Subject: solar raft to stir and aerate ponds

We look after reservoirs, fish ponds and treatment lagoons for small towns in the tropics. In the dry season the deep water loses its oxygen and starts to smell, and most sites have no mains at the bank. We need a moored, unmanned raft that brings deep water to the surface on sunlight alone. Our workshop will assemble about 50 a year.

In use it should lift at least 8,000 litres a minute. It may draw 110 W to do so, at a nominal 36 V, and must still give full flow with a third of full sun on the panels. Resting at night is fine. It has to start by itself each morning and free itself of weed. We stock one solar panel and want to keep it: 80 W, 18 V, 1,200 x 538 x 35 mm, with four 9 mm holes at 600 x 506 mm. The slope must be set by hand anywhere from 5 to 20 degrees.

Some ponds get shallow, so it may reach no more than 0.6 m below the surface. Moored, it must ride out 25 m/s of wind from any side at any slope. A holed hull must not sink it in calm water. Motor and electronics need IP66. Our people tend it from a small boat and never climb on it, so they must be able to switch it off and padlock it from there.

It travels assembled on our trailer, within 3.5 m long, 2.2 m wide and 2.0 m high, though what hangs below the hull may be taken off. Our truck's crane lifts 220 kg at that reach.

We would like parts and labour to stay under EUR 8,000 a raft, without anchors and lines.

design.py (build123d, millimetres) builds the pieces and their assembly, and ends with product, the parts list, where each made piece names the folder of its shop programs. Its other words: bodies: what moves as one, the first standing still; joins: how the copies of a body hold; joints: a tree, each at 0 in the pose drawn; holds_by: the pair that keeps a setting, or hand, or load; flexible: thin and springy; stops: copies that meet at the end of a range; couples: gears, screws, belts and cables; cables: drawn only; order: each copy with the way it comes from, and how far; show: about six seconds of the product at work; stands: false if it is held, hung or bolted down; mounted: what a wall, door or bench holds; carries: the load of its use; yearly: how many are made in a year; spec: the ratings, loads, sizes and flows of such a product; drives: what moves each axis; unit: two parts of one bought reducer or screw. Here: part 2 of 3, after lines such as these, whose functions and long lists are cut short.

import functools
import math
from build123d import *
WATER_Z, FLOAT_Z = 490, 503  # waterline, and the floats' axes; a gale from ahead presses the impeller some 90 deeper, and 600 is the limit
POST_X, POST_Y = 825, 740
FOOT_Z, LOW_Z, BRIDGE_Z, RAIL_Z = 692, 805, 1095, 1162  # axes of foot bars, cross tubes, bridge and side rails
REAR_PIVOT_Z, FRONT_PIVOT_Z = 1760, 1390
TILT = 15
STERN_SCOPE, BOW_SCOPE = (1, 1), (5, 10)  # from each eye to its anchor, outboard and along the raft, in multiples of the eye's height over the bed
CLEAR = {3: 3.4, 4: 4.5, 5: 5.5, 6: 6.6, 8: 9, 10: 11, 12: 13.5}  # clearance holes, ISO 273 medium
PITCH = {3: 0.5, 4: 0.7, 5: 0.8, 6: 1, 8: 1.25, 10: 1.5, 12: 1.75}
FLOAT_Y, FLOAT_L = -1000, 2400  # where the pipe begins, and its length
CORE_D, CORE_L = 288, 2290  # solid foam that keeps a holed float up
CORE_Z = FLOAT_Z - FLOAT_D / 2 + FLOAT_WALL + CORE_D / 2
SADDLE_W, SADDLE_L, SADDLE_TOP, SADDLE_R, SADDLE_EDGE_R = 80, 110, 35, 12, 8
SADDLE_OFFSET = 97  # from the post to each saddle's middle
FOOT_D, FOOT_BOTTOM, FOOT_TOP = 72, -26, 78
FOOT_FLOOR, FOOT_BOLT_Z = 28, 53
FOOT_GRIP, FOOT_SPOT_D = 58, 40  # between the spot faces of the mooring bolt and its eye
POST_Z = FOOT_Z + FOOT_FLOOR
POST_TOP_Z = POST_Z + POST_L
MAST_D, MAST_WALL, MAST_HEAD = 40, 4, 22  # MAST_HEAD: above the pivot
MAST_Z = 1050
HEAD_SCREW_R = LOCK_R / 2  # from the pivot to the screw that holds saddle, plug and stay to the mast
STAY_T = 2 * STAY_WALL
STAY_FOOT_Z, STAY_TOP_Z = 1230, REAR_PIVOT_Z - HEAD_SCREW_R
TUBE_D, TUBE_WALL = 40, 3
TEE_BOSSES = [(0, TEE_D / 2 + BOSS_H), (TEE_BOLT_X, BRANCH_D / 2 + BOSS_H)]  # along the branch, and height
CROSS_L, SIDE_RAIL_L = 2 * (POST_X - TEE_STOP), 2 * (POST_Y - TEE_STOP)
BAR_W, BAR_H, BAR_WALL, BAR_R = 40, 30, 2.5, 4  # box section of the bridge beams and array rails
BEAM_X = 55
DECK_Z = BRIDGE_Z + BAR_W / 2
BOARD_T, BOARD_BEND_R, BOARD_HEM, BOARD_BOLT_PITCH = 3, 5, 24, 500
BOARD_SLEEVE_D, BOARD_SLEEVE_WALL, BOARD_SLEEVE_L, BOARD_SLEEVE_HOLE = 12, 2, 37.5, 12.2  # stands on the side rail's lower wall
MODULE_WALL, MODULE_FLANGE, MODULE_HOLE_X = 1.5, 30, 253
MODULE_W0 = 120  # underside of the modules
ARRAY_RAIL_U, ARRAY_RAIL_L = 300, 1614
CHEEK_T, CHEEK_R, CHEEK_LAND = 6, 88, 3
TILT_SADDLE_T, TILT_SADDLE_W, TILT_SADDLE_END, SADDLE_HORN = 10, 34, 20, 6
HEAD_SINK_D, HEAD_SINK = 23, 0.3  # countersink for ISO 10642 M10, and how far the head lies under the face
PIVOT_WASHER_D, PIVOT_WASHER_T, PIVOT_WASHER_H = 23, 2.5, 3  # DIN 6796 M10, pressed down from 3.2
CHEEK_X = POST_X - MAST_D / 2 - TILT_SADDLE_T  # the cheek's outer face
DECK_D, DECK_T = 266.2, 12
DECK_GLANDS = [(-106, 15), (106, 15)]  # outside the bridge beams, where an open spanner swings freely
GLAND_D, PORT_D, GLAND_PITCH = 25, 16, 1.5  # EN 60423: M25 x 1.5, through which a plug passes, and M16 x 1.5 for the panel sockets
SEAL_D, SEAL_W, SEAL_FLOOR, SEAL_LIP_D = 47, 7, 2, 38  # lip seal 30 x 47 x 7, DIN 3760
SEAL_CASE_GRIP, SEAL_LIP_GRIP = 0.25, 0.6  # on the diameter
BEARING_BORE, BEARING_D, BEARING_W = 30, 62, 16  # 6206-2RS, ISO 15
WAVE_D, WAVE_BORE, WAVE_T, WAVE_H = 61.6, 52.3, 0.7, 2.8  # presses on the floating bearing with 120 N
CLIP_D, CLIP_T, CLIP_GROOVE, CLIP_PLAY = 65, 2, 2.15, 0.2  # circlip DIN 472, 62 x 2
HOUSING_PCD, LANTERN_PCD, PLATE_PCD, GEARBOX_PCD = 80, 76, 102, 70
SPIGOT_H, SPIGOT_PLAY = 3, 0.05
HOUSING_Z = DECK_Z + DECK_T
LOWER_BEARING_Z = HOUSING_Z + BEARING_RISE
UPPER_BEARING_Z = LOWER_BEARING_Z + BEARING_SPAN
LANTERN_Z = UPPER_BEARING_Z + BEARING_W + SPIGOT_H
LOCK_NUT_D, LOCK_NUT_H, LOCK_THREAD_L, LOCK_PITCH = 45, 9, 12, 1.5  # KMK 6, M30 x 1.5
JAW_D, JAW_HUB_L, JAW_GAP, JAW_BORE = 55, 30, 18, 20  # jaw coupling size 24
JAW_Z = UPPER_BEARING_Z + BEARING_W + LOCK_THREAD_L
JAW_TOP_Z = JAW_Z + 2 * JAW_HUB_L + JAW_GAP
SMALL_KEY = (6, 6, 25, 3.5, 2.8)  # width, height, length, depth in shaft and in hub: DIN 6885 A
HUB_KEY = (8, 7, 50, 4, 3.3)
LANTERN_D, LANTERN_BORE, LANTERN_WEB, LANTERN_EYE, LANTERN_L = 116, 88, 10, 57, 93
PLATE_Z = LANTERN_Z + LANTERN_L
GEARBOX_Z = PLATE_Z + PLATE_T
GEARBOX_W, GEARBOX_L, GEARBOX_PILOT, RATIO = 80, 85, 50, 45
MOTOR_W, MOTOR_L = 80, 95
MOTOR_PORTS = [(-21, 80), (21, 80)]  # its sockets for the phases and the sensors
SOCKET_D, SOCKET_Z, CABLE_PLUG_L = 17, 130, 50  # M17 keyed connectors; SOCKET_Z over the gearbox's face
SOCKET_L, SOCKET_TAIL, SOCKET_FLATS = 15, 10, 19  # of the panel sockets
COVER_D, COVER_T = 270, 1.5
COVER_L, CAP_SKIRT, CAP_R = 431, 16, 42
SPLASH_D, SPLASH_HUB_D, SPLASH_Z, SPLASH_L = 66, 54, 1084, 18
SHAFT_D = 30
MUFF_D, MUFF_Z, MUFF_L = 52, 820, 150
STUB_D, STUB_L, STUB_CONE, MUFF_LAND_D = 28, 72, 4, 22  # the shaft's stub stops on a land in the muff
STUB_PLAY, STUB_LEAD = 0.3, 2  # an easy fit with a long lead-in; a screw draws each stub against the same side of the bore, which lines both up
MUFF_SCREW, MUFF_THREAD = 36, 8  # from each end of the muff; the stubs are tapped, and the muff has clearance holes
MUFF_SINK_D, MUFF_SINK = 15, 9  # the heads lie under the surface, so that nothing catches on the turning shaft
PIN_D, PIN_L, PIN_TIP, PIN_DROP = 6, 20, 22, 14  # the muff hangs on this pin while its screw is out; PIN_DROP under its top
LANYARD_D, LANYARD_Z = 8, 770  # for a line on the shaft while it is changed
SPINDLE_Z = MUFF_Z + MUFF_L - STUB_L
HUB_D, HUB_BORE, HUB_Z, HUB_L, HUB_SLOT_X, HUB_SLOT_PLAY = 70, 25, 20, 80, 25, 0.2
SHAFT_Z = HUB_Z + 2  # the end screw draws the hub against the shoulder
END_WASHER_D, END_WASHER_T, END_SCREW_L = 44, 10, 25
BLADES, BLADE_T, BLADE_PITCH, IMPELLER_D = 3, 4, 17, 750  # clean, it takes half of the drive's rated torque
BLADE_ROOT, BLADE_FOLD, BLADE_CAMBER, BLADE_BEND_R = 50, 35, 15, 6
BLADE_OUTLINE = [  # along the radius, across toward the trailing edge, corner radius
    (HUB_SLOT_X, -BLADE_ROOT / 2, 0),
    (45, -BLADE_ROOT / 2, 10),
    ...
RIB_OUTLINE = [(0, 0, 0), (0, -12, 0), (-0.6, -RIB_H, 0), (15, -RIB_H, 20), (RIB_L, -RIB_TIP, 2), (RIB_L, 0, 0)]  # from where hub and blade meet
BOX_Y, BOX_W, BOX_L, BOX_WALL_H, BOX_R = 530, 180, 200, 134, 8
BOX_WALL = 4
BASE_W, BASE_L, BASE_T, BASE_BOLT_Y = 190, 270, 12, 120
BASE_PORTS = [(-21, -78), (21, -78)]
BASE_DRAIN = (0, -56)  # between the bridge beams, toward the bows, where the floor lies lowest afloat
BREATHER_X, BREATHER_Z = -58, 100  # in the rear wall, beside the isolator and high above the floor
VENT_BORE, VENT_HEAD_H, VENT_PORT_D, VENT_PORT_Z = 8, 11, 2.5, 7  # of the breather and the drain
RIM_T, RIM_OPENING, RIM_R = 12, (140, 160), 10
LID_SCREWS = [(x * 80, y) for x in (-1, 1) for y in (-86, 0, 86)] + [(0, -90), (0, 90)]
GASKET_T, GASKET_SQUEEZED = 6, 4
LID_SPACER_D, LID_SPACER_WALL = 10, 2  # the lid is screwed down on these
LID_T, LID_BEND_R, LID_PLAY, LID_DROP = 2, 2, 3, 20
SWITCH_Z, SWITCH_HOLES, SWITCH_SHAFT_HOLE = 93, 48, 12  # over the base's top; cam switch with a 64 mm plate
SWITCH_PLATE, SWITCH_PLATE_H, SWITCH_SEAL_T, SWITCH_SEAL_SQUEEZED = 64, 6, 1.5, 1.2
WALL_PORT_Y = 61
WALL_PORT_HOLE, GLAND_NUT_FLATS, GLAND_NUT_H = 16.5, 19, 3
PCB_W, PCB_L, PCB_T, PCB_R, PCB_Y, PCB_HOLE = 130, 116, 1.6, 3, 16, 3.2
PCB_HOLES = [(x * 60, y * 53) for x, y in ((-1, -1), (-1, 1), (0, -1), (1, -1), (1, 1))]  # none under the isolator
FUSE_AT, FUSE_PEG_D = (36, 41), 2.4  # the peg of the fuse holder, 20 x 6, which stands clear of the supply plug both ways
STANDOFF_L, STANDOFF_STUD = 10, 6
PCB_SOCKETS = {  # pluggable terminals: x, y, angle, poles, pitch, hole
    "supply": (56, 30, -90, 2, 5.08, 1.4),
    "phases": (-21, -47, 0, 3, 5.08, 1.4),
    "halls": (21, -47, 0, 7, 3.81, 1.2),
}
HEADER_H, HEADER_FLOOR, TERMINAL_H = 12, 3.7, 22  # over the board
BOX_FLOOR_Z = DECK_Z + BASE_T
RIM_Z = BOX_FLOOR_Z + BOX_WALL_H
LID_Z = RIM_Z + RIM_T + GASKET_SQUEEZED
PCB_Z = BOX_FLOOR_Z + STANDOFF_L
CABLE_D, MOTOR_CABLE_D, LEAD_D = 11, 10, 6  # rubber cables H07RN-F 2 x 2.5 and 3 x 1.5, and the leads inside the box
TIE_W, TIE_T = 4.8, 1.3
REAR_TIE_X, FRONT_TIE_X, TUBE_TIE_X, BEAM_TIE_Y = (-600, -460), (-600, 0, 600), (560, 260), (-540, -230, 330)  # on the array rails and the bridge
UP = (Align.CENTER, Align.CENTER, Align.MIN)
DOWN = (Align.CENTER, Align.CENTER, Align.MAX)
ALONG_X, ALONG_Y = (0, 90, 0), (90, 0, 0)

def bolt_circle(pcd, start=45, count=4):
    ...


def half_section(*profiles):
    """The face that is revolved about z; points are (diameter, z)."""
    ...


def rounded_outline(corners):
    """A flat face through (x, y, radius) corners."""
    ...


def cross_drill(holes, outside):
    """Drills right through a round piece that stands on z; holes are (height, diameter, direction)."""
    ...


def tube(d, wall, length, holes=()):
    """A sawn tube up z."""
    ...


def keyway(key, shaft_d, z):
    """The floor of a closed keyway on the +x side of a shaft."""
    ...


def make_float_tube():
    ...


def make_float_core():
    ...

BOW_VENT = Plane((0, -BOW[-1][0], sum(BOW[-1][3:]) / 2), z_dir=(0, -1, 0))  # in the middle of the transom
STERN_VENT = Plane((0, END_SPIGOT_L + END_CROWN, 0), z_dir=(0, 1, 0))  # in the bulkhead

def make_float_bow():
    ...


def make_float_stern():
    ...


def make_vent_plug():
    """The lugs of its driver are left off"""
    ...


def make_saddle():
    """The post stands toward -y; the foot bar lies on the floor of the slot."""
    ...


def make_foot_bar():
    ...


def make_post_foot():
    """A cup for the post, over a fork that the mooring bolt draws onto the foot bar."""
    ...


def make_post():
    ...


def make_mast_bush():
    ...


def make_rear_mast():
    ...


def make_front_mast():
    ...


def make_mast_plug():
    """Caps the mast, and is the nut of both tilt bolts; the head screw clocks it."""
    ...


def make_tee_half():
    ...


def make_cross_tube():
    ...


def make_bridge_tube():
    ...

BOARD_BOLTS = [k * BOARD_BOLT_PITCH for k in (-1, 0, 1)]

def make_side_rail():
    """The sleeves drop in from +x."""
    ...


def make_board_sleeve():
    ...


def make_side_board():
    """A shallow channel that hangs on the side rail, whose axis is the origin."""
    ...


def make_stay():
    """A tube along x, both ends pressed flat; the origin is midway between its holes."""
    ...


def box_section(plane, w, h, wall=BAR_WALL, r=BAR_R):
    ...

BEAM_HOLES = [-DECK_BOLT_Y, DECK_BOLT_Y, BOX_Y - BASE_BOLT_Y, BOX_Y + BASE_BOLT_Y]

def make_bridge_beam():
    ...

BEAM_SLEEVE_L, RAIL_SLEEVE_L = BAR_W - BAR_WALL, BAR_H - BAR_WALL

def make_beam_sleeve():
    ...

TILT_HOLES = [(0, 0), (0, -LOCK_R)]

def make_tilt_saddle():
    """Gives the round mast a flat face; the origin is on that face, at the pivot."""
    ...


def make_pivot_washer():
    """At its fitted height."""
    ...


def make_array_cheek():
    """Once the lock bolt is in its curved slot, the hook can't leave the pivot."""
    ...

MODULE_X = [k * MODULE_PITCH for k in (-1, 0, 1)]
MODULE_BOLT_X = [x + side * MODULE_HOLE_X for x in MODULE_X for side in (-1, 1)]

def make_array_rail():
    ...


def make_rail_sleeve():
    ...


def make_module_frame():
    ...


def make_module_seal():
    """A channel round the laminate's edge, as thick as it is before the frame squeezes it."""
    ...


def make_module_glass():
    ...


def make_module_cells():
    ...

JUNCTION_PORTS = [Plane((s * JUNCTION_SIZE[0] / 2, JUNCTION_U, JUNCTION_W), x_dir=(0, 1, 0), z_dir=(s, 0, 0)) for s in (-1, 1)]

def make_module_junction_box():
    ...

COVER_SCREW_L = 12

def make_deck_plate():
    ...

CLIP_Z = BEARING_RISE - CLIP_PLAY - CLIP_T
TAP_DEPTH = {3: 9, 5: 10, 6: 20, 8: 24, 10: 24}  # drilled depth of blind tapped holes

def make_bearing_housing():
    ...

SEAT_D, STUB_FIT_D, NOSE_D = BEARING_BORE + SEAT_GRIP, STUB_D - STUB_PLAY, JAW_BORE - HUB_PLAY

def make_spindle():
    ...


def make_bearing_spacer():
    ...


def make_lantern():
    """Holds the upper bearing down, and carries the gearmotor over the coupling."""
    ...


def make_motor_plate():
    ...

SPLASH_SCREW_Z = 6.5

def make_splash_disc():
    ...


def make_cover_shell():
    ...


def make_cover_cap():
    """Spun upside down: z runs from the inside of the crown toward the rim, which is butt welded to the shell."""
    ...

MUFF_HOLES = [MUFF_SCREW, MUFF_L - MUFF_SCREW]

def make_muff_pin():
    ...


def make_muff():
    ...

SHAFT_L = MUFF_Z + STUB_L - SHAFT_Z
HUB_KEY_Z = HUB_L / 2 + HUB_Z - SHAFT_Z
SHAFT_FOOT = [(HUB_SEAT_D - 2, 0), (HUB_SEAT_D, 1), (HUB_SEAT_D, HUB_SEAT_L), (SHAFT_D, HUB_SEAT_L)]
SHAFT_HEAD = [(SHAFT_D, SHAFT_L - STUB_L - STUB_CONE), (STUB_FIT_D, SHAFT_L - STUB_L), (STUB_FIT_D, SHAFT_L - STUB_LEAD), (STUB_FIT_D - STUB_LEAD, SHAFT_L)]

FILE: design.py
SHAFT_THREAD_Z = SHAFT_L - STUB_L + MUFF_SCREW
SHAFT_HOLES = [(LANYARD_Z - SHAFT_Z, LANYARD_D, ALONG_X)]


def make_shaft():
    with BuildPart() as shaft:
        revolve(half_section([(0, 0)], SHAFT_FOOT, SHAFT_HEAD, [(0, SHAFT_L)]), Axis.Z)
        Cylinder(5, TAP_DEPTH[10], align=UP, mode=Mode.SUBTRACT)  # M10 for the end screw
        extrude(keyway(HUB_KEY, HUB_BORE, HUB_KEY_Z), HUB_BORE, mode=Mode.SUBTRACT)
        cross_drill([(SHAFT_THREAD_Z, MUFF_THREAD, ALONG_X)], SHAFT_D)  # M8 for the muff
        cross_drill(SHAFT_HOLES, SHAFT_D)
    return shaft.part


HUB_OUTSIDE = [(HUB_D - 12, 0), (HUB_D, 6), (HUB_D, HUB_L - 12), (HUB_D - 24, HUB_L)]
HUB_INSIDE = [(HUB_BORE + 1.4, HUB_L), (HUB_BORE, HUB_L - 0.7), (HUB_BORE, 0)]
BLADE_PLACES = [Pos(0, 0, HUB_L / 2) * Rot(0, 0, 60 + 360 * k / BLADES) * Rot(BLADE_PITCH, 0, 0) for k in range(BLADES)]


def make_impeller_hub():
    with BuildPart() as hub:
        revolve(half_section(HUB_OUTSIDE, HUB_INSIDE), Axis.Z)
        Box(HUB_BORE / 2 + HUB_KEY[4], HUB_KEY[0], HUB_L, align=(Align.MIN, Align.CENTER, Align.MIN), mode=Mode.SUBTRACT)
        with Locations(*BLADE_PLACES), Locations((HUB_SLOT_X, 0, 0)):
            Box(HUB_D, HUB_D, BLADE_T + HUB_SLOT_PLAY, align=(Align.MIN, Align.CENTER, Align.CENTER), mode=Mode.SUBTRACT)  # slots set the pitch
    return hub.part


BLADE_ALLOWANCE = math.radians(BLADE_CAMBER) * (BLADE_BEND_R + 0.43 * BLADE_T)


def make_blade():
    """Radius along x; the trailing edge is folded up for camber."""
    blank = Pos(0, 0, -BLADE_T / 2) * rounded_outline(BLADE_OUTLINE)
    start = BLADE_FOLD - BLADE_ALLOWANCE / 2
    fold = Axis((0, start, BLADE_T / 2 + BLADE_BEND_R), (1, 0, 0))
    flap = split(blank, Plane.ZX.offset(start + BLADE_ALLOWANCE)).translate((0, -BLADE_ALLOWANCE, 0)).rotate(fold, BLADE_CAMBER)
    with BuildPart() as blade:
        extrude(blank, BLADE_T)
        split(bisect_by=Plane.ZX.offset(start), keep=Keep.BOTTOM)
        revolve(blade.faces().sort_by(Axis.Y)[-1], fold, BLADE_CAMBER)
        extrude(flap, BLADE_T)
    return blade.part


def make_blade_rib():
    with BuildPart() as rib:
        extrude(rounded_outline(RIB_OUTLINE), BLADE_T)
    return rib.part


def make_end_washer():
    with BuildPart() as washer:
        Cylinder(END_WASHER_D / 2, END_WASHER_T, align=UP)
        Hole(CLEAR[10] / 2)
    return washer.part


# ======================================================================== Control box
BASE_BOLTS = [(x * BEAM_X, y * BASE_BOLT_Y) for x in (-1, 1) for y in (-1, 1)]
STANDOFFS = [(x, y + PCB_Y) for x, y in PCB_HOLES]


def make_box_base():
    with BuildPart() as base:
        with BuildSketch():
            RectangleRounded(BASE_W, BASE_L, BOX_R)
        extrude(amount=BASE_T)
        with Locations(*BASE_BOLTS):
            Hole(CLEAR[8] / 2)
        with Locations(*BASE_PORTS, BASE_DRAIN):
            Hole(PORT_D / 2)
        with Locations(*[(x, y, BASE_T) for x, y in STANDOFFS]):
            Hole(1.5, TAP_DEPTH[3])  # blind, so that the floor stays tight
    return base.part


def make_box_wall():
    with BuildPart() as wall:
        extrude(box_section(Plane.XY, BOX_W, BOX_L, BOX_WALL, BOX_R), BOX_WALL_H)
        with Locations((0, WALL_PORT_Y, SWITCH_Z)):
            Cylinder(WALL_PORT_HOLE / 2, 2 * BOX_W, rotation=ALONG_X, mode=Mode.SUBTRACT)
        with BuildSketch(Plane((0, 0, SWITCH_Z), z_dir=(0, 1, 0), x_dir=(1, 0, 0))):
            Circle(SWITCH_SHAFT_HOLE / 2)
            with GridLocations(SWITCH_HOLES, SWITCH_HOLES, 2, 2):
                Circle(CLEAR[4] / 2)
        extrude(amount=BOX_L, mode=Mode.SUBTRACT)
        with Locations(Plane((BREATHER_X, BOX_L / 2, BREATHER_Z), z_dir=(0, 1, 0))):
            Hole(WALL_PORT_HOLE / 2, 2 * BOX_WALL)
    return wall.part


def box_ring(thickness, hole, depth=None):
    with BuildPart() as ring:
        with BuildSketch():
            RectangleRounded(BOX_W, BOX_L, BOX_R)
            RectangleRounded(*RIM_OPENING, RIM_R, mode=Mode.SUBTRACT)
        extrude(amount=thickness)
        with Locations(*[(x, y, thickness) for x, y in LID_SCREWS]):
            Hole(hole / 2, depth)
    return ring.part


def make_box_rim():
    """Its M5 holes are blind, so that no water follows a screw into the box."""
    return box_ring(RIM_T, 5, TAP_DEPTH[5])


def make_box_gasket():
    """It sticks to the lid, and is drawn as thick as it is before the rim squeezes it."""
    return box_ring(GASKET_T, LID_SPACER_D)


def make_lid_spacer():
    return tube(LID_SPACER_D, LID_SPACER_WALL, GASKET_SQUEEZED)


LID_FLAT = (BOX_W + 2 * (LID_PLAY - LID_BEND_R), BOX_L + 2 * (LID_PLAY - LID_BEND_R))
LID_RELIEF = 3  # each skirt stops short of the corner


def make_box_lid():
    """Made upside down: the four skirts are folded up."""
    with BuildPart() as lid:
        Box(*LID_FLAT, LID_T, align=UP)
        for angle, (across, along) in zip((0, 90, 180, 270), (LID_FLAT, LID_FLAT[::-1]) * 2):
            with BuildSketch(Plane.XZ.rotated((0, 0, angle))):
                with BuildLine():
                    bend = CenterArc((across / 2, LID_T + LID_BEND_R), LID_BEND_R, -90, 90)
                    Line(bend @ 1, (across / 2 + LID_BEND_R, LID_DROP))
                    offset(amount=LID_T, side=Side.RIGHT)
                make_face()
            extrude(amount=along / 2 - LID_RELIEF, both=True)
        with Locations(*LID_SCREWS):
            Hole(CLEAR[5] / 2)
    return lid.part


def make_controller_board():
    with BuildPart() as board:
        with BuildSketch():
            RectangleRounded(PCB_W, PCB_L, PCB_R)
            with Locations(*PCB_HOLES):
                Circle(PCB_HOLE / 2, mode=Mode.SUBTRACT)
            with Locations(FUSE_AT):
                Circle(FUSE_PEG_D / 2, mode=Mode.SUBTRACT)
            for x, y, angle, poles, pitch, hole in PCB_SOCKETS.values():
                with Locations(Pos(x, y) * Rot(0, 0, angle)), GridLocations(pitch, 0, poles, 1):
                    Circle(hole / 2, mode=Mode.SUBTRACT)
        extrude(amount=PCB_T)
    return board.part


# ======================================================================== Bought units
def motor_section(width, z):
    with BuildSketch(Plane.XY.offset(z)) as section:
        Rectangle(width, width)
        chamfer(section.vertices(), width / 8)
    return section.sketch


GEAR_ROOM = (64, 30, GEARBOX_L - 8)  # the ring gear's room: diameter, from, to
ROTOR_ROOM = (42, GEARBOX_L + 12, GEARBOX_L + MOTOR_L - 22)  # the stator's bore
MOTOR_SHAFT_D = 10
OUTPUT_Z = JAW_TOP_Z - JAW_HUB_L - GEARBOX_Z


def make_gearbox_case():
    """The mounting face lies on z = 0."""
    with BuildPart() as case:
        extrude(motor_section(GEARBOX_W, 0), GEARBOX_L)
        chamfer(case.faces().sort_by(Axis.Z)[-1].edges(), 2)
        Cylinder(GEARBOX_PILOT / 2 - 0.015, SPIGOT_H, align=DOWN)
        with Locations((0, 0, GEAR_ROOM[1])):
            Cylinder(GEAR_ROOM[0] / 2, GEAR_ROOM[2] - GEAR_ROOM[1], align=UP, mode=Mode.SUBTRACT)
        Cylinder(JAW_BORE / 2 + 0.05, 2 * GEARBOX_L, mode=Mode.SUBTRACT)
        with Locations(*bolt_circle(GEARBOX_PCD)):
            Cylinder(3, 15, align=UP, mode=Mode.SUBTRACT)
    return case.part


def make_gearbox_output():
    """Keyed shaft and planet carriers; their teeth aren't drawn."""
    with BuildPart() as output:
        with Locations((0, 0, OUTPUT_Z)):
            Cylinder(NOSE_D / 2, GEAR_ROOM[1] + 1 - OUTPUT_Z, align=UP)
        chamfer(output.edges().sort_by(Axis.Z)[0], 0.8)
        with Locations((0, 0, GEAR_ROOM[1] + 0.05)):
            Cylinder(GEAR_ROOM[0] / 2 - 1, GEAR_ROOM[2] - GEAR_ROOM[1] - 0.1, align=UP)
        with Locations((0, 0, GEAR_ROOM[2])):
            Cylinder(MOTOR_SHAFT_D / 2 + 0.5, 20, align=DOWN, mode=Mode.SUBTRACT)  # room of the first sun
        extrude(keyway(SMALL_KEY, JAW_BORE, OUTPUT_Z + JAW_HUB_L / 2), JAW_BORE, mode=Mode.SUBTRACT)
    return output.part


def make_motor_stator():
    with BuildPart() as stator:
        extrude(motor_section(MOTOR_W, GEARBOX_L), MOTOR_L)
        chamfer(stator.faces().filter_by(Axis.Z).edges(), 2)
        for x, y in MOTOR_PORTS:  # elbow sockets: one for the phases, one for the Hall sensors and the thermal switch
            with Locations((x, 0, SOCKET_Z + 22)):
                Box(20, y + 10, 20, align=(Align.CENTER, Align.MIN, Align.CENTER))
            with Locations((x, y, SOCKET_Z)):
                Cylinder(SOCKET_D / 2, 12, align=UP)
        with Locations((0, 0, ROTOR_ROOM[1])):
            Cylinder(ROTOR_ROOM[0] / 2, ROTOR_ROOM[2] - ROTOR_ROOM[1], align=UP, mode=Mode.SUBTRACT)
        Cylinder(MOTOR_SHAFT_D / 2 + 0.03, ROTOR_ROOM[2] + 12, align=UP, mode=Mode.SUBTRACT)
    return stator.part


def make_motor_rotor():
    """Magnet rotor, whose shaft ends in the first sun."""
    with BuildPart() as rotor:
        with Locations((0, 0, GEAR_ROOM[2] - 18)):
            Cylinder(MOTOR_SHAFT_D / 2, ROTOR_ROOM[2] - GEAR_ROOM[2] + 28, align=UP)
        with Locations((0, 0, ROTOR_ROOM[1] + 0.05)):
            Cylinder(ROTOR_ROOM[0] / 2 - 0.5, ROTOR_ROOM[2] - ROTOR_ROOM[1] - 0.1, align=UP)
    return rotor.part


def make_cable_plug():
    """The socket's face lies on z = 0; the coupling nut reaches over its thread."""
    with BuildPart() as plug:
        revolve(half_section([(SOCKET_D, 8), (21, 8), (21, -8), (18, -8), (18, 8 - CABLE_PLUG_L), (15, -CABLE_PLUG_L), (0, -CABLE_PLUG_L), (0, 0), (SOCKET_D, 0)]), Axis.Z)
    return plug.part


def make_panel_socket():
    """Its hexagon, with a seal under it, stands on z = 0."""
    with BuildPart() as socket:
        revolve(half_section([(0, -SOCKET_TAIL), (PORT_D, -SOCKET_TAIL), (PORT_D, 0), (SOCKET_D, 0), (SOCKET_D, SOCKET_L), (0, SOCKET_L)]), Axis.Z)
        with BuildSketch():
            RegularPolygon(SOCKET_FLATS / 2, 6, major_radius=False)
        extrude(amount=4)
    return socket.part


def make_blanking_plug():
    with BuildPart() as plug:
        revolve(half_section([(0, -SOCKET_TAIL), (PORT_D, -SOCKET_TAIL), (PORT_D, 0), (20, 0), (20, 2), (18, 3), (0, 3)]), Axis.Z)
        with Locations((0, 0, 3)):
            Box(14, 1.6, 2, align=DOWN, mode=Mode.SUBTRACT)
    return plug.part


def make_vent(tail):
    """The box's breather or its drain. The hexagon, with a seal under it, stands on z = 0; the membrane or sintered disc behind its side ports isn't drawn."""
    with BuildPart() as vent:
        revolve(half_section([(0, -tail), (PORT_D, -tail), (PORT_D, 0), (18, 0), (18, VENT_HEAD_H - 1), (16, VENT_HEAD_H), (0, VENT_HEAD_H)]), Axis.Z)
        with BuildSketch():
            RegularPolygon(SOCKET_FLATS / 2, 6, major_radius=False)
        extrude(amount=5)
        with Locations((0, 0, VENT_HEAD_H - 2)):
            Cylinder(VENT_BORE / 2, VENT_HEAD_H + tail, align=DOWN, mode=Mode.SUBTRACT)
        cross_drill([(VENT_PORT_Z, VENT_PORT_D, along) for along in (ALONG_X, ALONG_Y)], SOCKET_FLATS)
    return vent.part


JAW_SPIDER_D, JAW_ANGLE = 27, 28


def jaw_sectors(z, count, start, angle):
    with BuildSketch(Plane.XY.offset(z)) as sectors:
        with PolarLocations(0, count, start):
            Polygon((0, 0), (JAW_D, -JAW_D * math.tan(math.radians(angle / 2))), (JAW_D, JAW_D * math.tan(math.radians(angle / 2))), align=None)
        Circle(JAW_SPIDER_D / 2 + (0.5 if count == 4 else 0), mode=Mode.SUBTRACT if count == 4 else Mode.ADD)
        Circle(JAW_D / 2, mode=Mode.INTERSECT)
    return sectors.sketch


def make_coupling_hub():
    with BuildPart() as hub:
        Cylinder(JAW_D / 2, JAW_HUB_L, align=UP)
        extrude(jaw_sectors(JAW_HUB_L, 4, 22.5, JAW_ANGLE), JAW_GAP - 2)
        Hole(JAW_BORE / 2)
        chamfer(hub.faces().sort_by(Axis.Z)[0].inner_wires()[0].edges(), 0.7)
        Box(JAW_BORE / 2 + SMALL_KEY[4], SMALL_KEY[0], JAW_HUB_L, align=(Align.MIN, Align.CENTER, Align.MIN), mode=Mode.SUBTRACT)
        with Locations((0, 0, JAW_HUB_L / 2)):
            Cylinder(2.5, JAW_D, rotation=ALONG_X, align=UP, mode=Mode.SUBTRACT)  # M5 over the key
    return hub.part


def make_coupling_spider():
    with BuildPart() as spider:
        extrude(jaw_sectors(0, 8, 0, 45 - JAW_ANGLE), JAW_GAP)
        Hole(JAW_BORE / 2 + 1)
    return spider.part


def make_key(key):
    with BuildPart() as part:
        with BuildSketch(Plane.YZ):
            SlotOverall(key[2], key[0], rotation=90)
        extrude(amount=key[1])
        chamfer(part.faces().filter_by(Axis.X).edges(), 0.3)
    return part.part


def make_bearing_inner():
    with BuildPart() as ring:
        add(tube(40.3, (40.3 - BEARING_BORE) / 2, BEARING_W))
        chamfer(ring.edges().filter_by(GeomType.CIRCLE).group_by(SortBy.RADIUS)[0], 1)
    return ring.part


def make_bearing_outer():
    """With its balls and both seals."""
    lower = [(40.4, 0.7), (53, 0.7), (53, 0), (BEARING_D - 2, 0), (BEARING_D, 1)]
    with BuildPart() as ring:
        revolve(half_section(lower, [(d, BEARING_W - z) for d, z in lower[::-1]]), Axis.Z)
    return ring.part


def make_wave_washer():
    """Three waves, at the working height."""
    wave, turns = (WAVE_H - WAVE_T) / 2, [math.radians(10 * k) for k in range(36)]
    rims = [Edge.make_spline([(d / 2 * math.cos(a), d / 2 * math.sin(a), wave + wave * math.cos(3 * a)) for a in turns], periodic=True) for d in (WAVE_BORE, WAVE_D)]
    with BuildPart() as washer:
        extrude(Face.make_surface_from_curves(*rims), WAVE_T, dir=(0, 0, 1))
    return washer.part


def make_circlip():
    """As it sits in its groove; the ring thins toward its lugs."""
    with BuildPart() as clip:
        with BuildSketch():
            Circle(CLIP_D / 2)
            with Locations((0, -1.1)):
                Circle(CLIP_D / 2 - 4.4, mode=Mode.SUBTRACT)
            with Locations((-6.6, -26.9), (6.6, -26.9)):
                Circle(3.3)
                Circle(1.25, mode=Mode.SUBTRACT)  # for the pliers
            Rectangle(8.1, CLIP_D, align=(Align.CENTER, Align.MAX), mode=Mode.SUBTRACT)
        extrude(amount=CLIP_T)
    return clip.part


def make_lock_nut():
    with BuildPart() as nut:
        revolve(half_section([(BEARING_BORE, 0), (38, 0), (LOCK_NUT_D, 2), (LOCK_NUT_D, LOCK_NUT_H), (BEARING_BORE, LOCK_NUT_H)]), Axis.Z)
        with PolarLocations(LOCK_NUT_D / 2, 4):
            Box(4, 5, 3 * LOCK_NUT_H, mode=Mode.SUBTRACT)
    return nut.part


def make_lip_seal():
    """As it is before bore and spindle squeeze it; the air side lies on z = 0."""
    case = [(SEAL_D - 1.2, 0), (SEAL_D + SEAL_CASE_GRIP, 0.7), (SEAL_D + SEAL_CASE_GRIP, SEAL_W - 0.7), (SEAL_D - 1.2, SEAL_W), (SEAL_D - 4.4, SEAL_W), (SEAL_D - 4.8, 2)]
    lips = [(4.2, 2), (4.2, 4), (5.6, 4.6), (5, 6.2), (3.2, 6.6), (0, 5), (2.9, 2), (0, 0.7), (0, 0.3), (3, 0)]
    with BuildPart() as seal:
        revolve(half_section(case, [(SHAFT_D - SEAL_LIP_GRIP + d, z) for d, z in lips]), Axis.Z)
    return seal.part


SWITCH_TERMINALS = [(x * 26, y * 14.5, -BOX_WALL - z) for z in (28.4, 41.2) for x in (-1, 1) for y in (-1, 1)]


def switch_square(bottom, top, shaft_hole, screw_hole):
    with BuildPart() as square:
        with BuildSketch(Plane.XY.offset(bottom)):
            RectangleRounded(SWITCH_PLATE, SWITCH_PLATE, 3)
            Circle(shaft_hole / 2, mode=Mode.SUBTRACT)
            with GridLocations(SWITCH_HOLES, SWITCH_HOLES, 2, 2):
                Circle(screw_hole / 2, mode=Mode.SUBTRACT)
        extrude(amount=top - bottom)
    return square.part


def make_isolator_plate():
    return switch_square(SWITCH_SEAL_SQUEEZED, SWITCH_PLATE_H, 10, 4.2)


def make_isolator_seal():
    """Its holes are smaller than the shaft and the screws, and close round them."""
    return switch_square(0, SWITCH_SEAL_T, 7.3, 3.4)


def make_isolator_body():
    with BuildPart() as body:
        with BuildSketch(Plane.XY.offset(-BOX_WALL)):
            RectangleRounded(58, 58, 4)
        extrude(amount=-50)
        with Locations(*SWITCH_TERMINALS):
            Box(7, 11, 10, mode=Mode.SUBTRACT)  # room for the wires
        with Locations((0, 0, -BOX_WALL)):
            Cylinder(4, 12, align=DOWN, mode=Mode.SUBTRACT)
            with GridLocations(SWITCH_HOLES, SWITCH_HOLES, 2, 2):
                Cylinder(2, 14, align=DOWN, mode=Mode.SUBTRACT)
    return body.part


def make_isolator_knob():
    with BuildPart() as knob:
        with Locations((0, 0, SWITCH_PLATE_H + 0.1)):
            Cylinder(19, 4, align=UP)
            Cylinder(3.95, 20, align=DOWN)
        with BuildSketch(Plane.XY.offset(10)):
            SlotOverall(44, 10, rotation=90)
        extrude(amount=22, taper=3)
        with Locations((0, 13, 22)):
            Cylinder(3, 20, rotation=ALONG_X, mode=Mode.SUBTRACT)  # for the padlock
    return knob.part


def make_gland():
    """Two halves and a slit insert, which close round a cable that has its plugs on."""
    with BuildPart() as gland:
        revolve(half_section([(0, -DECK_T), (GLAND_D, -DECK_T), (GLAND_D, 0), (28, 0), (28, 16), (22, 20), (0, 20)]), Axis.Z)
        with BuildSketch():
            RegularPolygon(14.5, 6, major_radius=False)
        extrude(amount=6)
        Hole(MOTOR_CABLE_D / 2 + 0.1)
    return gland.part


def make_gland_nut():
    with BuildPart() as nut:
        with BuildSketch():
            RegularPolygon(GLAND_NUT_FLATS / 2, 6, major_radius=False)
        extrude(amount=GLAND_NUT_H)
        Hole(PORT_D / 2)
    return nut.part


def terminal_nose(poles, pitch):
    """The plug's section inside its header; two bevels key it."""
    with BuildSketch(Plane.XY.offset(HEADER_FLOOR)) as nose:
        Rectangle(poles * pitch, pitch)
        chamfer(nose.vertices().group_by(Axis.Y)[0], pitch / 4)
    return nose.sketch


def make_terminal_header(name):
    poles, pitch, hole = PCB_SOCKETS[name][3:]
    with BuildPart() as header:
        Box(poles * pitch + 2, 1.7 * pitch, HEADER_H, align=UP)
        extrude(terminal_nose(poles, pitch), HEADER_H, mode=Mode.SUBTRACT)
        with Locations((0, 0, -3.4)), GridLocations(pitch, 0, poles, 1):
            Cylinder(hole / 2 - 0.1, HEADER_H + 2, align=UP)
    return header.part


def make_terminal_plug(name):
    poles, pitch, hole = PCB_SOCKETS[name][3:]
    with BuildPart() as plug:
        extrude(terminal_nose(poles, pitch), HEADER_H - HEADER_FLOOR)
        with Locations((0, 0, HEADER_H)):
            Box(poles * pitch, 2.9 * pitch, TERMINAL_H - HEADER_H, align=UP)
        with GridLocations(pitch, 0, poles, 1):
            Cylinder(hole / 2 - 0.1, HEADER_H, align=UP, mode=Mode.SUBTRACT)
            with Locations((0, 0, TERMINAL_H)):
                Box(0.55 * pitch, 0.65 * pitch, 7, align=DOWN, mode=Mode.SUBTRACT)  # for the wires
    return plug.part


def tie_round(section, shoulder):
    """Drawn round a section with the cable under it; the strap leaves the section at the shoulder."""
    box = section.bounding_box()
    under = box.min.Y - CABLE_D - 0.5
    with BuildSketch() as bundle:
        add(section)
        Polygon((0, 0), (-shoulder[0], shoulder[1]), (-3, under), (3, under), shoulder, align=None)
    with BuildPart() as tie:
        with BuildSketch(Plane.YZ):
            add(offset(bundle.sketch, TIE_T, mode=Mode.PRIVATE))
            add(bundle.sketch, mode=Mode.SUBTRACT)
        extrude(amount=TIE_W / 2, both=True)
        with Locations((0, box.max.X + 3, 0)):
            Box(8, 5.6, 8)
    return tie.part


def make_cable_tie():
    return tie_round(RectangleRounded(BAR_W, BAR_H, BAR_R), (BAR_W / 2 - 1, 1 - BAR_H / 2))


def make_tube_tie():
    return tie_round(Circle(TUBE_D / 2), (0.35 * TUBE_D, -0.35 * TUBE_D))


# ======================================================================== Fasteners
FLANGED = {6: (10, 6.6, 14.2), 8: (13, 8.1, 17.9), 10: (15, 9.2, 22), 12: (16, 11.5, 26)}  # DIN 6921 and 6926: across flats, head height, flange
LOCK_NUTS = {6: (5.7, 9.1), 8: (7.6, 11.1), 10: (9.6, 13.5)}  # DIN 6926: height of the hexagon, and over the nylon's collar
CAP_HEADS = {4: (7, 3), 6: (10, 5), 8: (13, 6), 10: (16, 8)}  # ISO 4762: head diameter, key


def flanged_hexagon(d, height):
    flats, _, flange = FLANGED[d]
    with BuildPart() as head:
        with BuildSketch():
            RegularPolygon(flats / 2, 6, major_radius=False)
        extrude(amount=height)
        revolve(half_section([(0, 0), (flange, 0), (flange, 0.15 * d), (flats - 1, 0.32 * d), (0, 0.32 * d)]), Axis.Z)
    return head.part


def shank(d, length):
    return half_section([(0, 0), (d, 0), (d, 0.6 - length), (d - 1.2, -length), (0, -length)])


def make_flange_bolt(d, length):
    with BuildPart() as bolt:
        add(flanged_hexagon(d, FLANGED[d][1]))
        revolve(shank(d, length), Axis.Z)
    return bolt.part


def make_flange_nut(d):
    with BuildPart() as nut:
        add(flanged_hexagon(d, LOCK_NUTS[d][0]))
        Cylinder(FLANGED[d][0] / 2 - 0.2, LOCK_NUTS[d][1], align=UP)
        Hole(d / 2)
    return nut.part


def screw(d, length, head, key):
    """A screw with a hexagon socket; head is its outline over the seat, from the rim upward."""
    top = head[-1][1] if head else 0
    with BuildPart() as part:
        revolve(shank(d, length), Axis.Z)
        if head:
            revolve(half_section([(0, 0)], head, [(0, top)]), Axis.Z)
        with BuildSketch(Plane.XY.offset(top)):
            RegularPolygon(key / 2, 6, major_radius=False)
        extrude(amount=-0.4 * d, mode=Mode.SUBTRACT)
    return part.part


def make_cap_screw(d, length):
    head, key = CAP_HEADS[d]
    return screw(d, length, [(head, 0), (head, 0.9 * d), (head - 0.2 * d, d)], key)


def make_button_screw(d, length):
    return screw(d, length, [(1.9 * d, 0), (1.9 * d, 0.1 * d), (1.5 * d, 0.35 * d), (0.8 * d, 0.55 * d)], 0.6 * d)


def make_set_screw(d, length):
    return screw(d, length, [], d / 2)


def make_head_screw(d, length):
    """Countersunk; the top of its head lies on z = 0."""
    with BuildPart() as part:
        revolve(shank(d, length), Axis.Z)
        Cone(d / 2, 1.12 * d, 0.62 * d, align=DOWN)
        with BuildSketch():
            RegularPolygon(0.3 * d, 6, major_radius=False)
        extrude(amount=-0.4 * d, mode=Mode.SUBTRACT)
    return part.part


def make_eye_nut():
    """DIN 582 M12."""
    with BuildPart() as nut:
        Cone(15, 13, 12, align=UP)
        with Locations((0, 0, 27)):
            Torus(21, 5.9, rotation=ALONG_Y)
        Cylinder(6, 22, align=UP, mode=Mode.SUBTRACT)
    return nut.part


def make_standoff():
    with BuildPart() as standoff:
        with BuildSketch():
            RegularPolygon(2.75, 6, major_radius=False, rotation=30)
        extrude(amount=STANDOFF_L)
        revolve(shank(3, STANDOFF_STUD), Axis.Z)
        with Locations((0, 0, STANDOFF_L)):
            Hole(1.5, STANDOFF_STUD)
    return standoff.part


# ======================================================================== Where everything stands
def place(origin, z_dir=(0, 0, 1), x_dir=None):
    return Plane(origin, x_dir=x_dir, z_dir=z_dir).location


def through(middle, way, grip):
    """Seats of a bolt's head and of its nut, which lies toward way."""
    half = Vector(way) * grip / 2
    return place(Vector(middle) - half, -half), place(Vector(middle) + half, half)


def heads(bolts):
    return [head for head, _ in bolts]


def nuts(bolts):
    return [nut for _, nut in bolts]


SIDES = (-1, 1)  # left and right
CORNERS = [(side, end) for side in SIDES for end in (1, -1)]  # left rear, left front, right rear, right front
PIVOT_Z = {1: REAR_PIVOT_Z, -1: FRONT_PIVOT_Z}
ARRAYS = [Pos(0, end * POST_Y, PIVOT_Z[end]) * Rot(TILT, 0, 0) for end in (1, -1)]


def corner(side, end, z, dx=0, dy=0):
    return Vector(side * (POST_X + dx), end * POST_Y + dy, z)


def on_post(side, end, z):
    """Upright, with x toward the raft's middle."""
    return place(corner(side, end, z), (0, 0, 1), (-side, 0, 0))


def to_anchor(side, end):
    """The way in which a taut mooring line leaves its eye."""
    out, along = STERN_SCOPE if end > 0 else BOW_SCOPE
    return Vector(side * out, end * along, -1).normalized()


def tee_place(side, end, z):
    """The half under the bolts' heads: outboard on a side rail, and astern on a cross tube."""
    branch, boss = (Vector(0, -end, 0), Vector(side, 0, 0)) if z == RAIL_Z else (Vector(-side, 0, 0), Vector(0, 1, 0))
    return place(corner(side, end, z), branch.cross(boss), branch)


FLOAT_ENDS = [[Pos(s * POST_X, y, FLOAT_Z) * Rot(0, 0, angle) for s in SIDES] for y, angle in ((FLOAT_Y, 0), (FLOAT_Y + FLOAT_L, 180))]  # bows, then sterns
TEES = [tee_place(*c, z) for c in CORNERS for z in (LOW_Z, BRIDGE_Z, RAIL_Z)]
POST_BOLTS, TUBE_BOLTS = ([[tee * seat for seat in through((x, 0, 0), (0, -1, 0), 2 * height)] for tee in TEES] for x, height in TEE_BOSSES)
SADDLE_BOLTS = [through(corner(s, e, FOOT_Z, dy=k * SADDLE_OFFSET), (s, 0, 0), SADDLE_W) for s, e in CORNERS for k in (1, -1)]
MOORINGS = [through(corner(s, e, FOOT_Z), (s, 0, 0), FOOT_GRIP) for s, e in CORNERS]
MOORING_EYES = [place(seat.position, (s, 0, 0), to_anchor(0, e)) for seat, (s, e) in zip(nuts(MOORINGS), CORNERS)]  # each ring is held in the plane of its line while the bolt is drawn tight

FOOT_BOLTS = [through(corner(s, e, FOOT_Z + FOOT_BOLT_Z), (-s, 0, 0), FOOT_D) for s, e in CORNERS]
TILT_SADDLES = [place((s * CHEEK_X, e * POST_Y, PIVOT_Z[e]), (s, 0, 0), (0, s, 0)) for s, e in CORNERS]
HEAD_SCREWS = [[saddle * place((0, -HEAD_SCREW_R, z), (0, 0, way)) for z, way in ((HEAD_SINK, -1), (TILT_SADDLE_T + MAST_D + STAY_T * (e > 0), 1))] for saddle, (_, e) in zip(TILT_SADDLES, CORNERS)]
PIVOTS, LOCKS = ([saddle * place((x, y, -CHEEK_T), (0, 0, -1)) for saddle in TILT_SADDLES] for x, y in TILT_HOLES)  # on the cheeks' inner faces
STAY_BOLTS = [through(corner(s, -1, STAY_FOOT_Z, STAY_T / 2), (-s, 0, 0), MAST_D + STAY_T) for s in SIDES]
BOARD_SCREWS = [through((s * POST_X, y, RAIL_Z + BOARD_T / 2), (0, 0, -1), TUBE_D + BOARD_T) for s in SIDES for y in BOARD_BOLTS]
BRIDGE_BOLTS = [through((s * BEAM_X, y, BRIDGE_Z + DECK_T / 2), (0, 0, -1), BAR_W + DECK_T) for y in BEAM_HOLES for s in SIDES]
MODULE_BOLTS = [[array * seat for seat in through((x, k * ARRAY_RAIL_U, MODULE_W0 + (MODULE_WALL - BAR_H) / 2), (0, 0, 1), BAR_H + MODULE_WALL)] for array in ARRAYS for k in (1, -1) for x in MODULE_BOLT_X]
MODULES = [array * Pos(x, 0, MODULE_W0) for array in ARRAYS for x in MODULE_X]
RAIL_TIES = [array * Pos(x, k * ARRAY_RAIL_U, MODULE_W0 - BAR_H / 2) for array, k, row in zip(ARRAYS, (-1, 1), (REAR_TIE_X, FRONT_TIE_X)) for x in row]
BOX = Pos(0, BOX_Y, BOX_FLOOR_Z)
SWITCH = BOX * place((0, BOX_L / 2, SWITCH_Z), (0, 1, 0), (-1, 0, 0))
TERMINALS = {name: Pos(x, BOX_Y + PCB_Y + y, PCB_Z + PCB_T) * Rot(0, 0, angle) for name, (x, y, angle, *_) in PCB_SOCKETS.items()}
GEARMOTOR = Pos(0, 0, GEARBOX_Z)
JAW_HUBS = [Pos(0, 0, JAW_Z), Pos(0, 0, JAW_TOP_Z) * Rot(180, 0, 0)]
MUFF = Pos(-STUB_PLAY / 2, 0, MUFF_Z)  # drawn against the stubs
KEY_X = JAW_BORE / 2 - SMALL_KEY[3]
MOTOR_SOCKETS = [GEARMOTOR * place((x, y, SOCKET_Z), (0, 0, 1)) for x, y in MOTOR_PORTS]
FLOOR_SOCKETS = [place((x, BOX_Y + y, DECK_Z), (0, 0, -1), (0, 1, 0)) for x, y in BASE_PORTS]
WALL_SOCKETS = [BOX * place((s * BOX_W / 2, WALL_PORT_Y, SWITCH_Z), (s, 0, 0)) for s in SIDES]
BREATHER = BOX * place((BREATHER_X, BOX_L / 2, BREATHER_Z), (0, 1, 0), (1, 0, 0))
MODULE_PORTS = [[where * port.location for where in MODULES[k:k + len(MODULE_X)] for port in JUNCTION_PORTS] for k in (0, len(MODULE_X))]  # of each array, from the left; the last is blank
ARRAY_SOCKETS = [port for row in MODULE_PORTS for port in row[:-1]] + WALL_SOCKETS
PLUGGED = place((0, 0, SOCKET_L), (0, 0, -1))  # a cable plug on its panel socket


def copies(piece, places):
    return [where * piece for where in places]


if __name__ == "__main__":
    nut10, nut8, m6x20, set5, socket, plug = make_flange_nut(10), make_flange_nut(8), make_cap_screw(6, 20), make_set_screw(5, 12), make_panel_socket(), make_cable_plug()
    assembly = Compound(children=[
        *copies(make_float_tube(), [place((s * POST_X, FLOAT_Y, FLOAT_Z), (0, 1, 0)) for s in SIDES]),  # Float tube
        *copies(make_float_core(), [place((s * POST_X, FLOAT_Y + (FLOAT_L - CORE_L) / 2, CORE_Z), (0, 1, 0)) for s in SIDES]),  # Float core
        *copies(make_float_bow(), FLOAT_ENDS[0]),  # Float bow
        *copies(make_float_stern(), FLOAT_ENDS[1]),  # Float stern
        *copies(make_vent_plug(), [end * vent.location for ends, vent in zip(FLOAT_ENDS, (BOW_VENT, STERN_VENT)) for end in ends]),  # Vent plug
        *copies(make_saddle(), [place(corner(*c, FOOT_Z, dy=k * SADDLE_OFFSET), (0, 0, 1), (k, 0, 0)) for c in CORNERS for k in (1, -1)]),  # Saddle
        *copies(make_foot_bar(), [Pos(corner(*c, FOOT_Z)) for c in CORNERS]),  # Foot bar
        *copies(make_post_foot(), [Pos(corner(*c, FOOT_Z)) for c in CORNERS]),  # Post foot
        *copies(make_post(), [Pos(corner(*c, POST_Z)) for c in CORNERS]),  # Post
        *copies(make_mast_bush(), [Pos(corner(*c, POST_TOP_Z)) for c in CORNERS]),  # Mast bush
        *copies(make_rear_mast(), [on_post(s, 1, MAST_Z) for s in SIDES]),  # Rear mast
        *copies(make_front_mast(), [on_post(s, -1, MAST_Z) for s in SIDES]),  # Front mast
        *copies(make_mast_plug(), [Pos(corner(s, e, PIVOT_Z[e] + MAST_HEAD)) for s, e in CORNERS]),  # Mast plug
        *copies(make_tee_half(), TEES + [tee * Rot(180, 0, 0) for tee in TEES]),  # Tee half
        *copies(make_flange_bolt(8, 100), heads(POST_BOLTS)),  # Post bolt
        *copies(make_flange_bolt(8, 80), heads(TUBE_BOLTS)),  # Tube bolt
        *copies(nut8, nuts(POST_BOLTS + TUBE_BOLTS)),  # Tee nut
        *copies(make_cross_tube(), [place((-CROSS_L / 2, e * POST_Y, LOW_Z), (1, 0, 0), (0, 0, 1)) for e in (1, -1)]),  # Cross tube
        *copies(make_bridge_tube(), [place((-CROSS_L / 2, e * POST_Y, BRIDGE_Z), (1, 0, 0), (0, 0, 1)) for e in (1, -1)]),  # Bridge tube
        *copies(make_bridge_beam(), [Pos(s * BEAM_X, 0, BRIDGE_Z) for s in SIDES]),  # Bridge beam
        *copies(make_beam_sleeve(), [Pos(s * BEAM_X, y, DECK_Z - BEAM_SLEEVE_L) for y in BEAM_HOLES for s in SIDES]),  # Beam sleeve
        *copies(make_side_rail(), [place((s * POST_X, -SIDE_RAIL_L / 2, RAIL_Z), (0, 1, 0), (0, 0, 1)) for s in SIDES]),  # Side rail
        *copies(make_board_sleeve(), [Pos(s * POST_X, y, RAIL_Z + TUBE_D / 2 - BOARD_SLEEVE_L) for s in SIDES for y in BOARD_BOLTS]),  # Board sleeve
        *copies(make_side_board(), [place((s * POST_X, 0, RAIL_Z), (0, 0, 1), (-s, 0, 0)) for s in SIDES]),  # Side board
        *copies(make_stay(), [place((s * (POST_X + (MAST_D + STAY_T) / 2), 0, (STAY_TOP_Z + STAY_FOOT_Z) / 2), (1, 0, 0), (0, 2 * POST_Y, STAY_TOP_Z - STAY_FOOT_Z)) for s in SIDES]),  # Stay
        *copies(make_tilt_saddle(), TILT_SADDLES),  # Tilt saddle
        *copies(make_array_cheek(), [array * Plane.YZ.offset(x).location for array in ARRAYS for x in (-CHEEK_X, CHEEK_X - CHEEK_T)]),  # Array cheek
        *copies(make_array_rail(), [array * Pos(0, k * ARRAY_RAIL_U, MODULE_W0 - BAR_H / 2) for array in ARRAYS for k in (1, -1)]),  # Array rail
        *copies(make_rail_sleeve(), [array * Pos(x, k * ARRAY_RAIL_U, MODULE_W0 - RAIL_SLEEVE_L) for array in ARRAYS for k in (1, -1) for x in MODULE_BOLT_X]),  # Rail sleeve
        *copies(make_module_frame(), MODULES),  # Module frame
        *copies(make_module_seal(), MODULES),  # Module seal
        *copies(make_module_glass(), MODULES),  # Module glass
        *copies(make_module_cells(), MODULES),  # Module cells
        *copies(make_module_junction_box(), MODULES),  # Module junction box
        *copies(make_flange_bolt(8, 45), heads(MODULE_BOLTS)),  # Module bolt
        *copies(nut8, nuts(MODULE_BOLTS)),  # Module nut
        *copies(make_flange_bolt(10, 100), heads(SADDLE_BOLTS)),  # Saddle bolt
        *copies(nut10, nuts(SADDLE_BOLTS)),  # Saddle nut
        *copies(make_flange_bolt(12, 70), heads(MOORINGS)),  # Mooring bolt
        *copies(make_eye_nut(), MOORING_EYES),  # Mooring eye
        *copies(make_flange_bolt(10, 90), heads(FOOT_BOLTS)),  # Foot bolt
        *copies(nut10, nuts(FOOT_BOLTS)),  # Foot nut
        *copies(make_head_screw(10, 70), heads(HEAD_SCREWS)),  # Head screw
        *copies(nut10, nuts(HEAD_SCREWS)),  # Head nut
        *copies(make_flange_bolt(10, 40), [pivot * Pos(0, 0, PIVOT_WASHER_H) for pivot in PIVOTS] + LOCKS),  # Tilt bolt
        *copies(make_pivot_washer(), PIVOTS),  # Pivot washer
        *copies(make_flange_bolt(10, 60), heads(STAY_BOLTS)),  # Stay bolt
        *copies(nut10, nuts(STAY_BOLTS)),  # Stay nut
        *copies(make_flange_bolt(6, 55), heads(BOARD_SCREWS)),  # Board bolt
        *copies(make_flange_nut(6), nuts(BOARD_SCREWS)),  # Board nut
        *copies(make_flange_bolt(8, 65), heads(BRIDGE_BOLTS)),  # Bridge bolt
        *copies(nut8, nuts(BRIDGE_BOLTS)),  # Bridge nut
        Pos(0, 0, DECK_Z) * make_deck_plate(),  # Deck plate-1
        Pos(0, 0, DECK_Z + SEAL_FLOOR) * make_lip_seal(),  # Lip seal-1
        Pos(0, 0, HOUSING_Z) * make_bearing_housing(),  # Bearing housing-1
        *copies(make_cap_screw(8, 30), [place((x, y, DECK_Z), (0, 0, -1)) for x, y in bolt_circle(HOUSING_PCD)]),  # Housing screw
        Pos(0, 0, SPINDLE_Z) * make_spindle(),  # Spindle-1
        *copies(make_bearing_inner(), [Pos(0, 0, LOWER_BEARING_Z), Pos(0, 0, UPPER_BEARING_Z)]),  # Bearing inner ring
        *copies(make_bearing_outer(), [Pos(0, 0, LOWER_BEARING_Z), Pos(0, 0, UPPER_BEARING_Z)]),  # Bearing outer ring
        Pos(0, 0, LOWER_BEARING_Z + BEARING_W) * make_bearing_spacer(),  # Bearing spacer-1
        Pos(0, 0, LOWER_BEARING_Z + BEARING_W) * make_wave_washer(),  # Wave washer-1
        Pos(0, 0, HOUSING_Z + CLIP_Z) * make_circlip(),  # Circlip-1
        Pos(0, 0, UPPER_BEARING_Z + BEARING_W) * make_lock_nut(),  # Lock nut-1
        *copies(make_key(SMALL_KEY), [hub * Pos(KEY_X, 0, JAW_HUB_L / 2) for hub in JAW_HUBS]),  # Coupling key
        *copies(make_coupling_hub(), JAW_HUBS),  # Coupling hub
        *copies(set5, [hub * place((KEY_X + SMALL_KEY[1] + 12, 0, JAW_HUB_L / 2), (1, 0, 0)) for hub in JAW_HUBS]),  # Coupling set screw
        Pos(0, 0, JAW_Z + JAW_HUB_L) * make_coupling_spider(),  # Coupling spider-1
        Pos(0, 0, LANTERN_Z) * make_lantern(),  # Lantern-1
        *copies(m6x20, [Pos(x, y, LANTERN_Z + LANTERN_WEB) for x, y in bolt_circle(LANTERN_PCD)]),  # Lantern screw
        Pos(0, 0, PLATE_Z) * make_motor_plate(),  # Motor plate-1
        *copies(m6x20, [Pos(x, y, GEARBOX_Z) for x, y in bolt_circle(PLATE_PCD, 0)]),  # Motor plate screw
        *copies(make_cap_screw(6, 25), [place((x, y, PLATE_Z - SPIGOT_H), (0, 0, -1)) for x, y in bolt_circle(GEARBOX_PCD)]),  # Gearbox screw
        GEARMOTOR * make_gearbox_case(),  # Gearbox case-1
        GEARMOTOR * make_gearbox_output(),  # Gearbox output-1
        GEARMOTOR * make_motor_stator(),  # Motor stator-1
        GEARMOTOR * make_motor_rotor(),  # Motor rotor-1
        *copies(plug, [MOTOR_SOCKETS[0], FLOOR_SOCKETS[0] * PLUGGED]),  # Phase plug
        *copies(plug, [MOTOR_SOCKETS[1], FLOOR_SOCKETS[1] * PLUGGED]),  # Hall plug
        Pos(0, 0, DECK_Z) * make_cover_shell(),  # Cover shell-1
        place((0, 0, DECK_Z + COVER_L + CAP_SKIRT + CAP_R), (0, 0, -1)) * make_cover_cap(),  # Cover cap-1
        *copies(make_button_screw(5, COVER_SCREW_L), [place((x, y, DECK_Z + DECK_T / 2), (x, y, 0)) for x, y in bolt_circle(COVER_D)]),  # Cover screw
        Pos(0, 0, SPLASH_Z) * make_splash_disc(),  # Splash disc-1
        place((SHAFT_D / 2 + 12, 0, SPLASH_Z + SPLASH_SCREW_Z), (1, 0, 0)) * set5,  # Splash set screw-1
        MUFF * make_muff(),  # Muff-1
        place((PIN_TIP - PIN_L, 0, MUFF_Z + MUFF_L - PIN_DROP), (1, 0, 0)) * make_muff_pin(),  # Muff pin-1
        *copies(make_cap_screw(MUFF_THREAD, 25), [MUFF * place((MUFF_D / 2 - MUFF_SINK, 0, z), (1, 0, 0)) for z in MUFF_HOLES]),  # Muff screw
        Pos(0, 0, SHAFT_Z) * make_shaft(),  # Shaft-1
        Pos(HUB_BORE / 2 - HUB_KEY[3], 0, SHAFT_Z + HUB_KEY_Z) * make_key(HUB_KEY),  # Hub key-1
        Pos(0, 0, HUB_Z) * make_impeller_hub(),  # Impeller hub-1
        *copies(make_blade(), [Pos(0, 0, HUB_Z) * where for where in BLADE_PLACES]),  # Blade
        *copies(make_blade_rib(), [Pos(0, 0, HUB_Z) * where * Pos(HUB_D / 2, BLADE_T / 2, -BLADE_T / 2) * Rot(90, 0, 0) for where in BLADE_PLACES]),  # Blade rib
        Pos(0, 0, HUB_Z - END_WASHER_T) * make_end_washer(),  # End washer-1
        place((0, 0, HUB_Z - END_WASHER_T), (0, 0, -1)) * make_cap_screw(10, END_SCREW_L),  # End screw-1
        Pos(0, BOX_Y, DECK_Z) * make_box_base(),  # Box base-1
        BOX * make_box_wall(),  # Box wall-1
        Pos(0, BOX_Y, RIM_Z) * make_box_rim(),  # Box rim-1
        Pos(0, BOX_Y, LID_Z - GASKET_T) * make_box_gasket(),  # Box gasket-1
        *copies(make_lid_spacer(), [Pos(x, BOX_Y + y, RIM_Z + RIM_T) for x, y in LID_SCREWS]),  # Lid spacer
        Pos(0, BOX_Y, LID_Z + LID_T) * Rot(180, 0, 0) * make_box_lid(),  # Box lid-1
        *copies(make_button_screw(5, COVER_SCREW_L), [Pos(x, BOX_Y + y, LID_Z + LID_T) for x, y in LID_SCREWS]),  # Lid screw
        *copies(make_standoff(), [BOX * Pos(x, y) for x, y in STANDOFFS]),  # Standoff
        Pos(0, BOX_Y + PCB_Y, PCB_Z) * make_controller_board(),  # Controller board-1
        *copies(make_button_screw(3, 6), [Pos(x, BOX_Y + y, PCB_Z + PCB_T) for x, y in STANDOFFS]),  # Controller screw
        TERMINALS["supply"] * make_terminal_header("supply"),  # Supply header-1
        TERMINALS["supply"] * make_terminal_plug("supply"),  # Supply terminal-1
        TERMINALS["phases"] * make_terminal_header("phases"),  # Phase header-1
        TERMINALS["phases"] * make_terminal_plug("phases"),  # Phase terminal-1
        TERMINALS["halls"] * make_terminal_header("halls"),  # Hall header-1
        TERMINALS["halls"] * make_terminal_plug("halls"),  # Hall terminal-1
        SWITCH * make_isolator_plate(),  # Isolator plate-1
        SWITCH * make_isolator_seal(),  # Isolator seal-1
        SWITCH * make_isolator_body(),  # Isolator body-1
        SWITCH * make_isolator_knob(),  # Isolator knob-1
        *copies(make_cap_screw(4, 20), [SWITCH * Pos(x * SWITCH_HOLES / 2, y * SWITCH_HOLES / 2, SWITCH_PLATE_H) for x, y in CORNERS]),  # Isolator screw
        *copies(make_gland(), [place((x, y, DECK_Z), (0, 0, -1), (0, 1, 0)) for x, y in DECK_GLANDS]),  # Gland
        FLOOR_SOCKETS[0] * socket,  # Phase socket-1
        FLOOR_SOCKETS[1] * socket,  # Hall socket-1
        *copies(socket, ARRAY_SOCKETS),  # Array socket
        *copies(plug, [port * PLUGGED for port in ARRAY_SOCKETS]),  # Array plug
        *copies(make_blanking_plug(), [row[-1] for row in MODULE_PORTS]),  # Blanking plug
        *copies(make_gland_nut(), [port * place((0, 0, -BOX_WALL), (0, 0, -1)) for port in (*WALL_SOCKETS, BREATHER)]),  # Gland nut
        BREATHER * make_vent(SOCKET_TAIL),  # Box breather-1
        BOX * place((*BASE_DRAIN, -BASE_T), (0, 0, -1)) * make_vent(BASE_T),  # Box drain-1
        *copies(make_cable_tie(), RAIL_TIES + [place((BEAM_X, y, BRIDGE_Z), (-1, 0, 0), (0, 1, 0)) for y in BEAM_TIE_Y]),  # Cable tie
        *copies(make_tube_tie(), [place((x, -POST_Y, BRIDGE_Z), (0, -1, 0), (-1, 0, 0)) for x in TUBE_TIE_X]),  # Tube tie
    ])


# ======================================================================== The product
def named(piece, *numbers):
    return [f"{piece}-{n}" for n in numbers]


def first(piece, count, after=0):
    return named(piece, *range(after + 1, after + count + 1))


def made(name, material, finish, **more):
    return {name: {"folder": name.lower().replace(" ", "_"), "material": material, "finish": finish, **more}}


def thread(male, d, start, end, pitch=None):
    return {"male": male, "d": d, "pitch": pitch or PITCH[d], "from": list(start), "to": list(end)}


def standard(name):
    return {"bought": name, "material": STAINLESS, "finish": "stainless steel"}


def flange_bolt(d, length, grade="A4-70"):
    return {**standard(f"hex flange bolt M{d} x {length}, stainless {grade}, DIN 6921"), "threads": [thread(True, d, (0, 0, 2 * d + 6 - length), (0, 0, -length))]}


def flange_nut(d):
    return {**standard(f"self-locking flange nut M{d} with nylon insert, stainless A4, DIN 6926"), "threads": [thread(False, d, (0, 0, 0), (0, 0, LOCK_NUTS[d][1]))]}


def cable_plug(kind):
    return {"bought": f"circular cable plug M17, keyed, touch-proof, {kind}, IP67", "material": "brass", "finish": "nickel", "grams": 45, "threads": [thread(False, SOCKET_D, (0, 0, 8), (0, 0, 0), 1)]}


def panel_socket(kind):
    threads = [thread(True, SOCKET_D, (0, 0, SOCKET_L - 10), (0, 0, SOCKET_L), 1), thread(True, PORT_D, (0, 0, 0), (0, 0, -SOCKET_TAIL), GLAND_PITCH)]
    return {"bought": f"circular panel socket M17 with seal and flying leads, tail M16 x 1.5, keyed, {kind}, IP67", "material": "brass", "finish": "nickel", "grams": 25, "threads": threads}


def put(what, way=None, travel=100, **more):
    return {"put": [what] if isinstance(what, str) else what, **({"from": list(way), "travel": travel} if way else {}), **more}


def bolted(bolts, nuts, way, travel=110):
    """The bolts go in from way, and their nuts come from the other side."""
    return [put(bolts, way, travel), put(nuts, [-v for v in way], 25)]


ALLOY, SHEET, STAINLESS, ACETAL = "aluminium 6061-T6", "aluminium 5052-H32", "stainless steel 316", "acetal (POM)"
SATIN, BLACK, BOX_GREY = "anodised aluminium", "#1c1c22 plastic", "#66747a paint"
MODULE = "framed solar panel 18 V 80 W, 36 mono cells, 1200 x 538 x 35, junction box with two bypass diodes and a blocking diode"
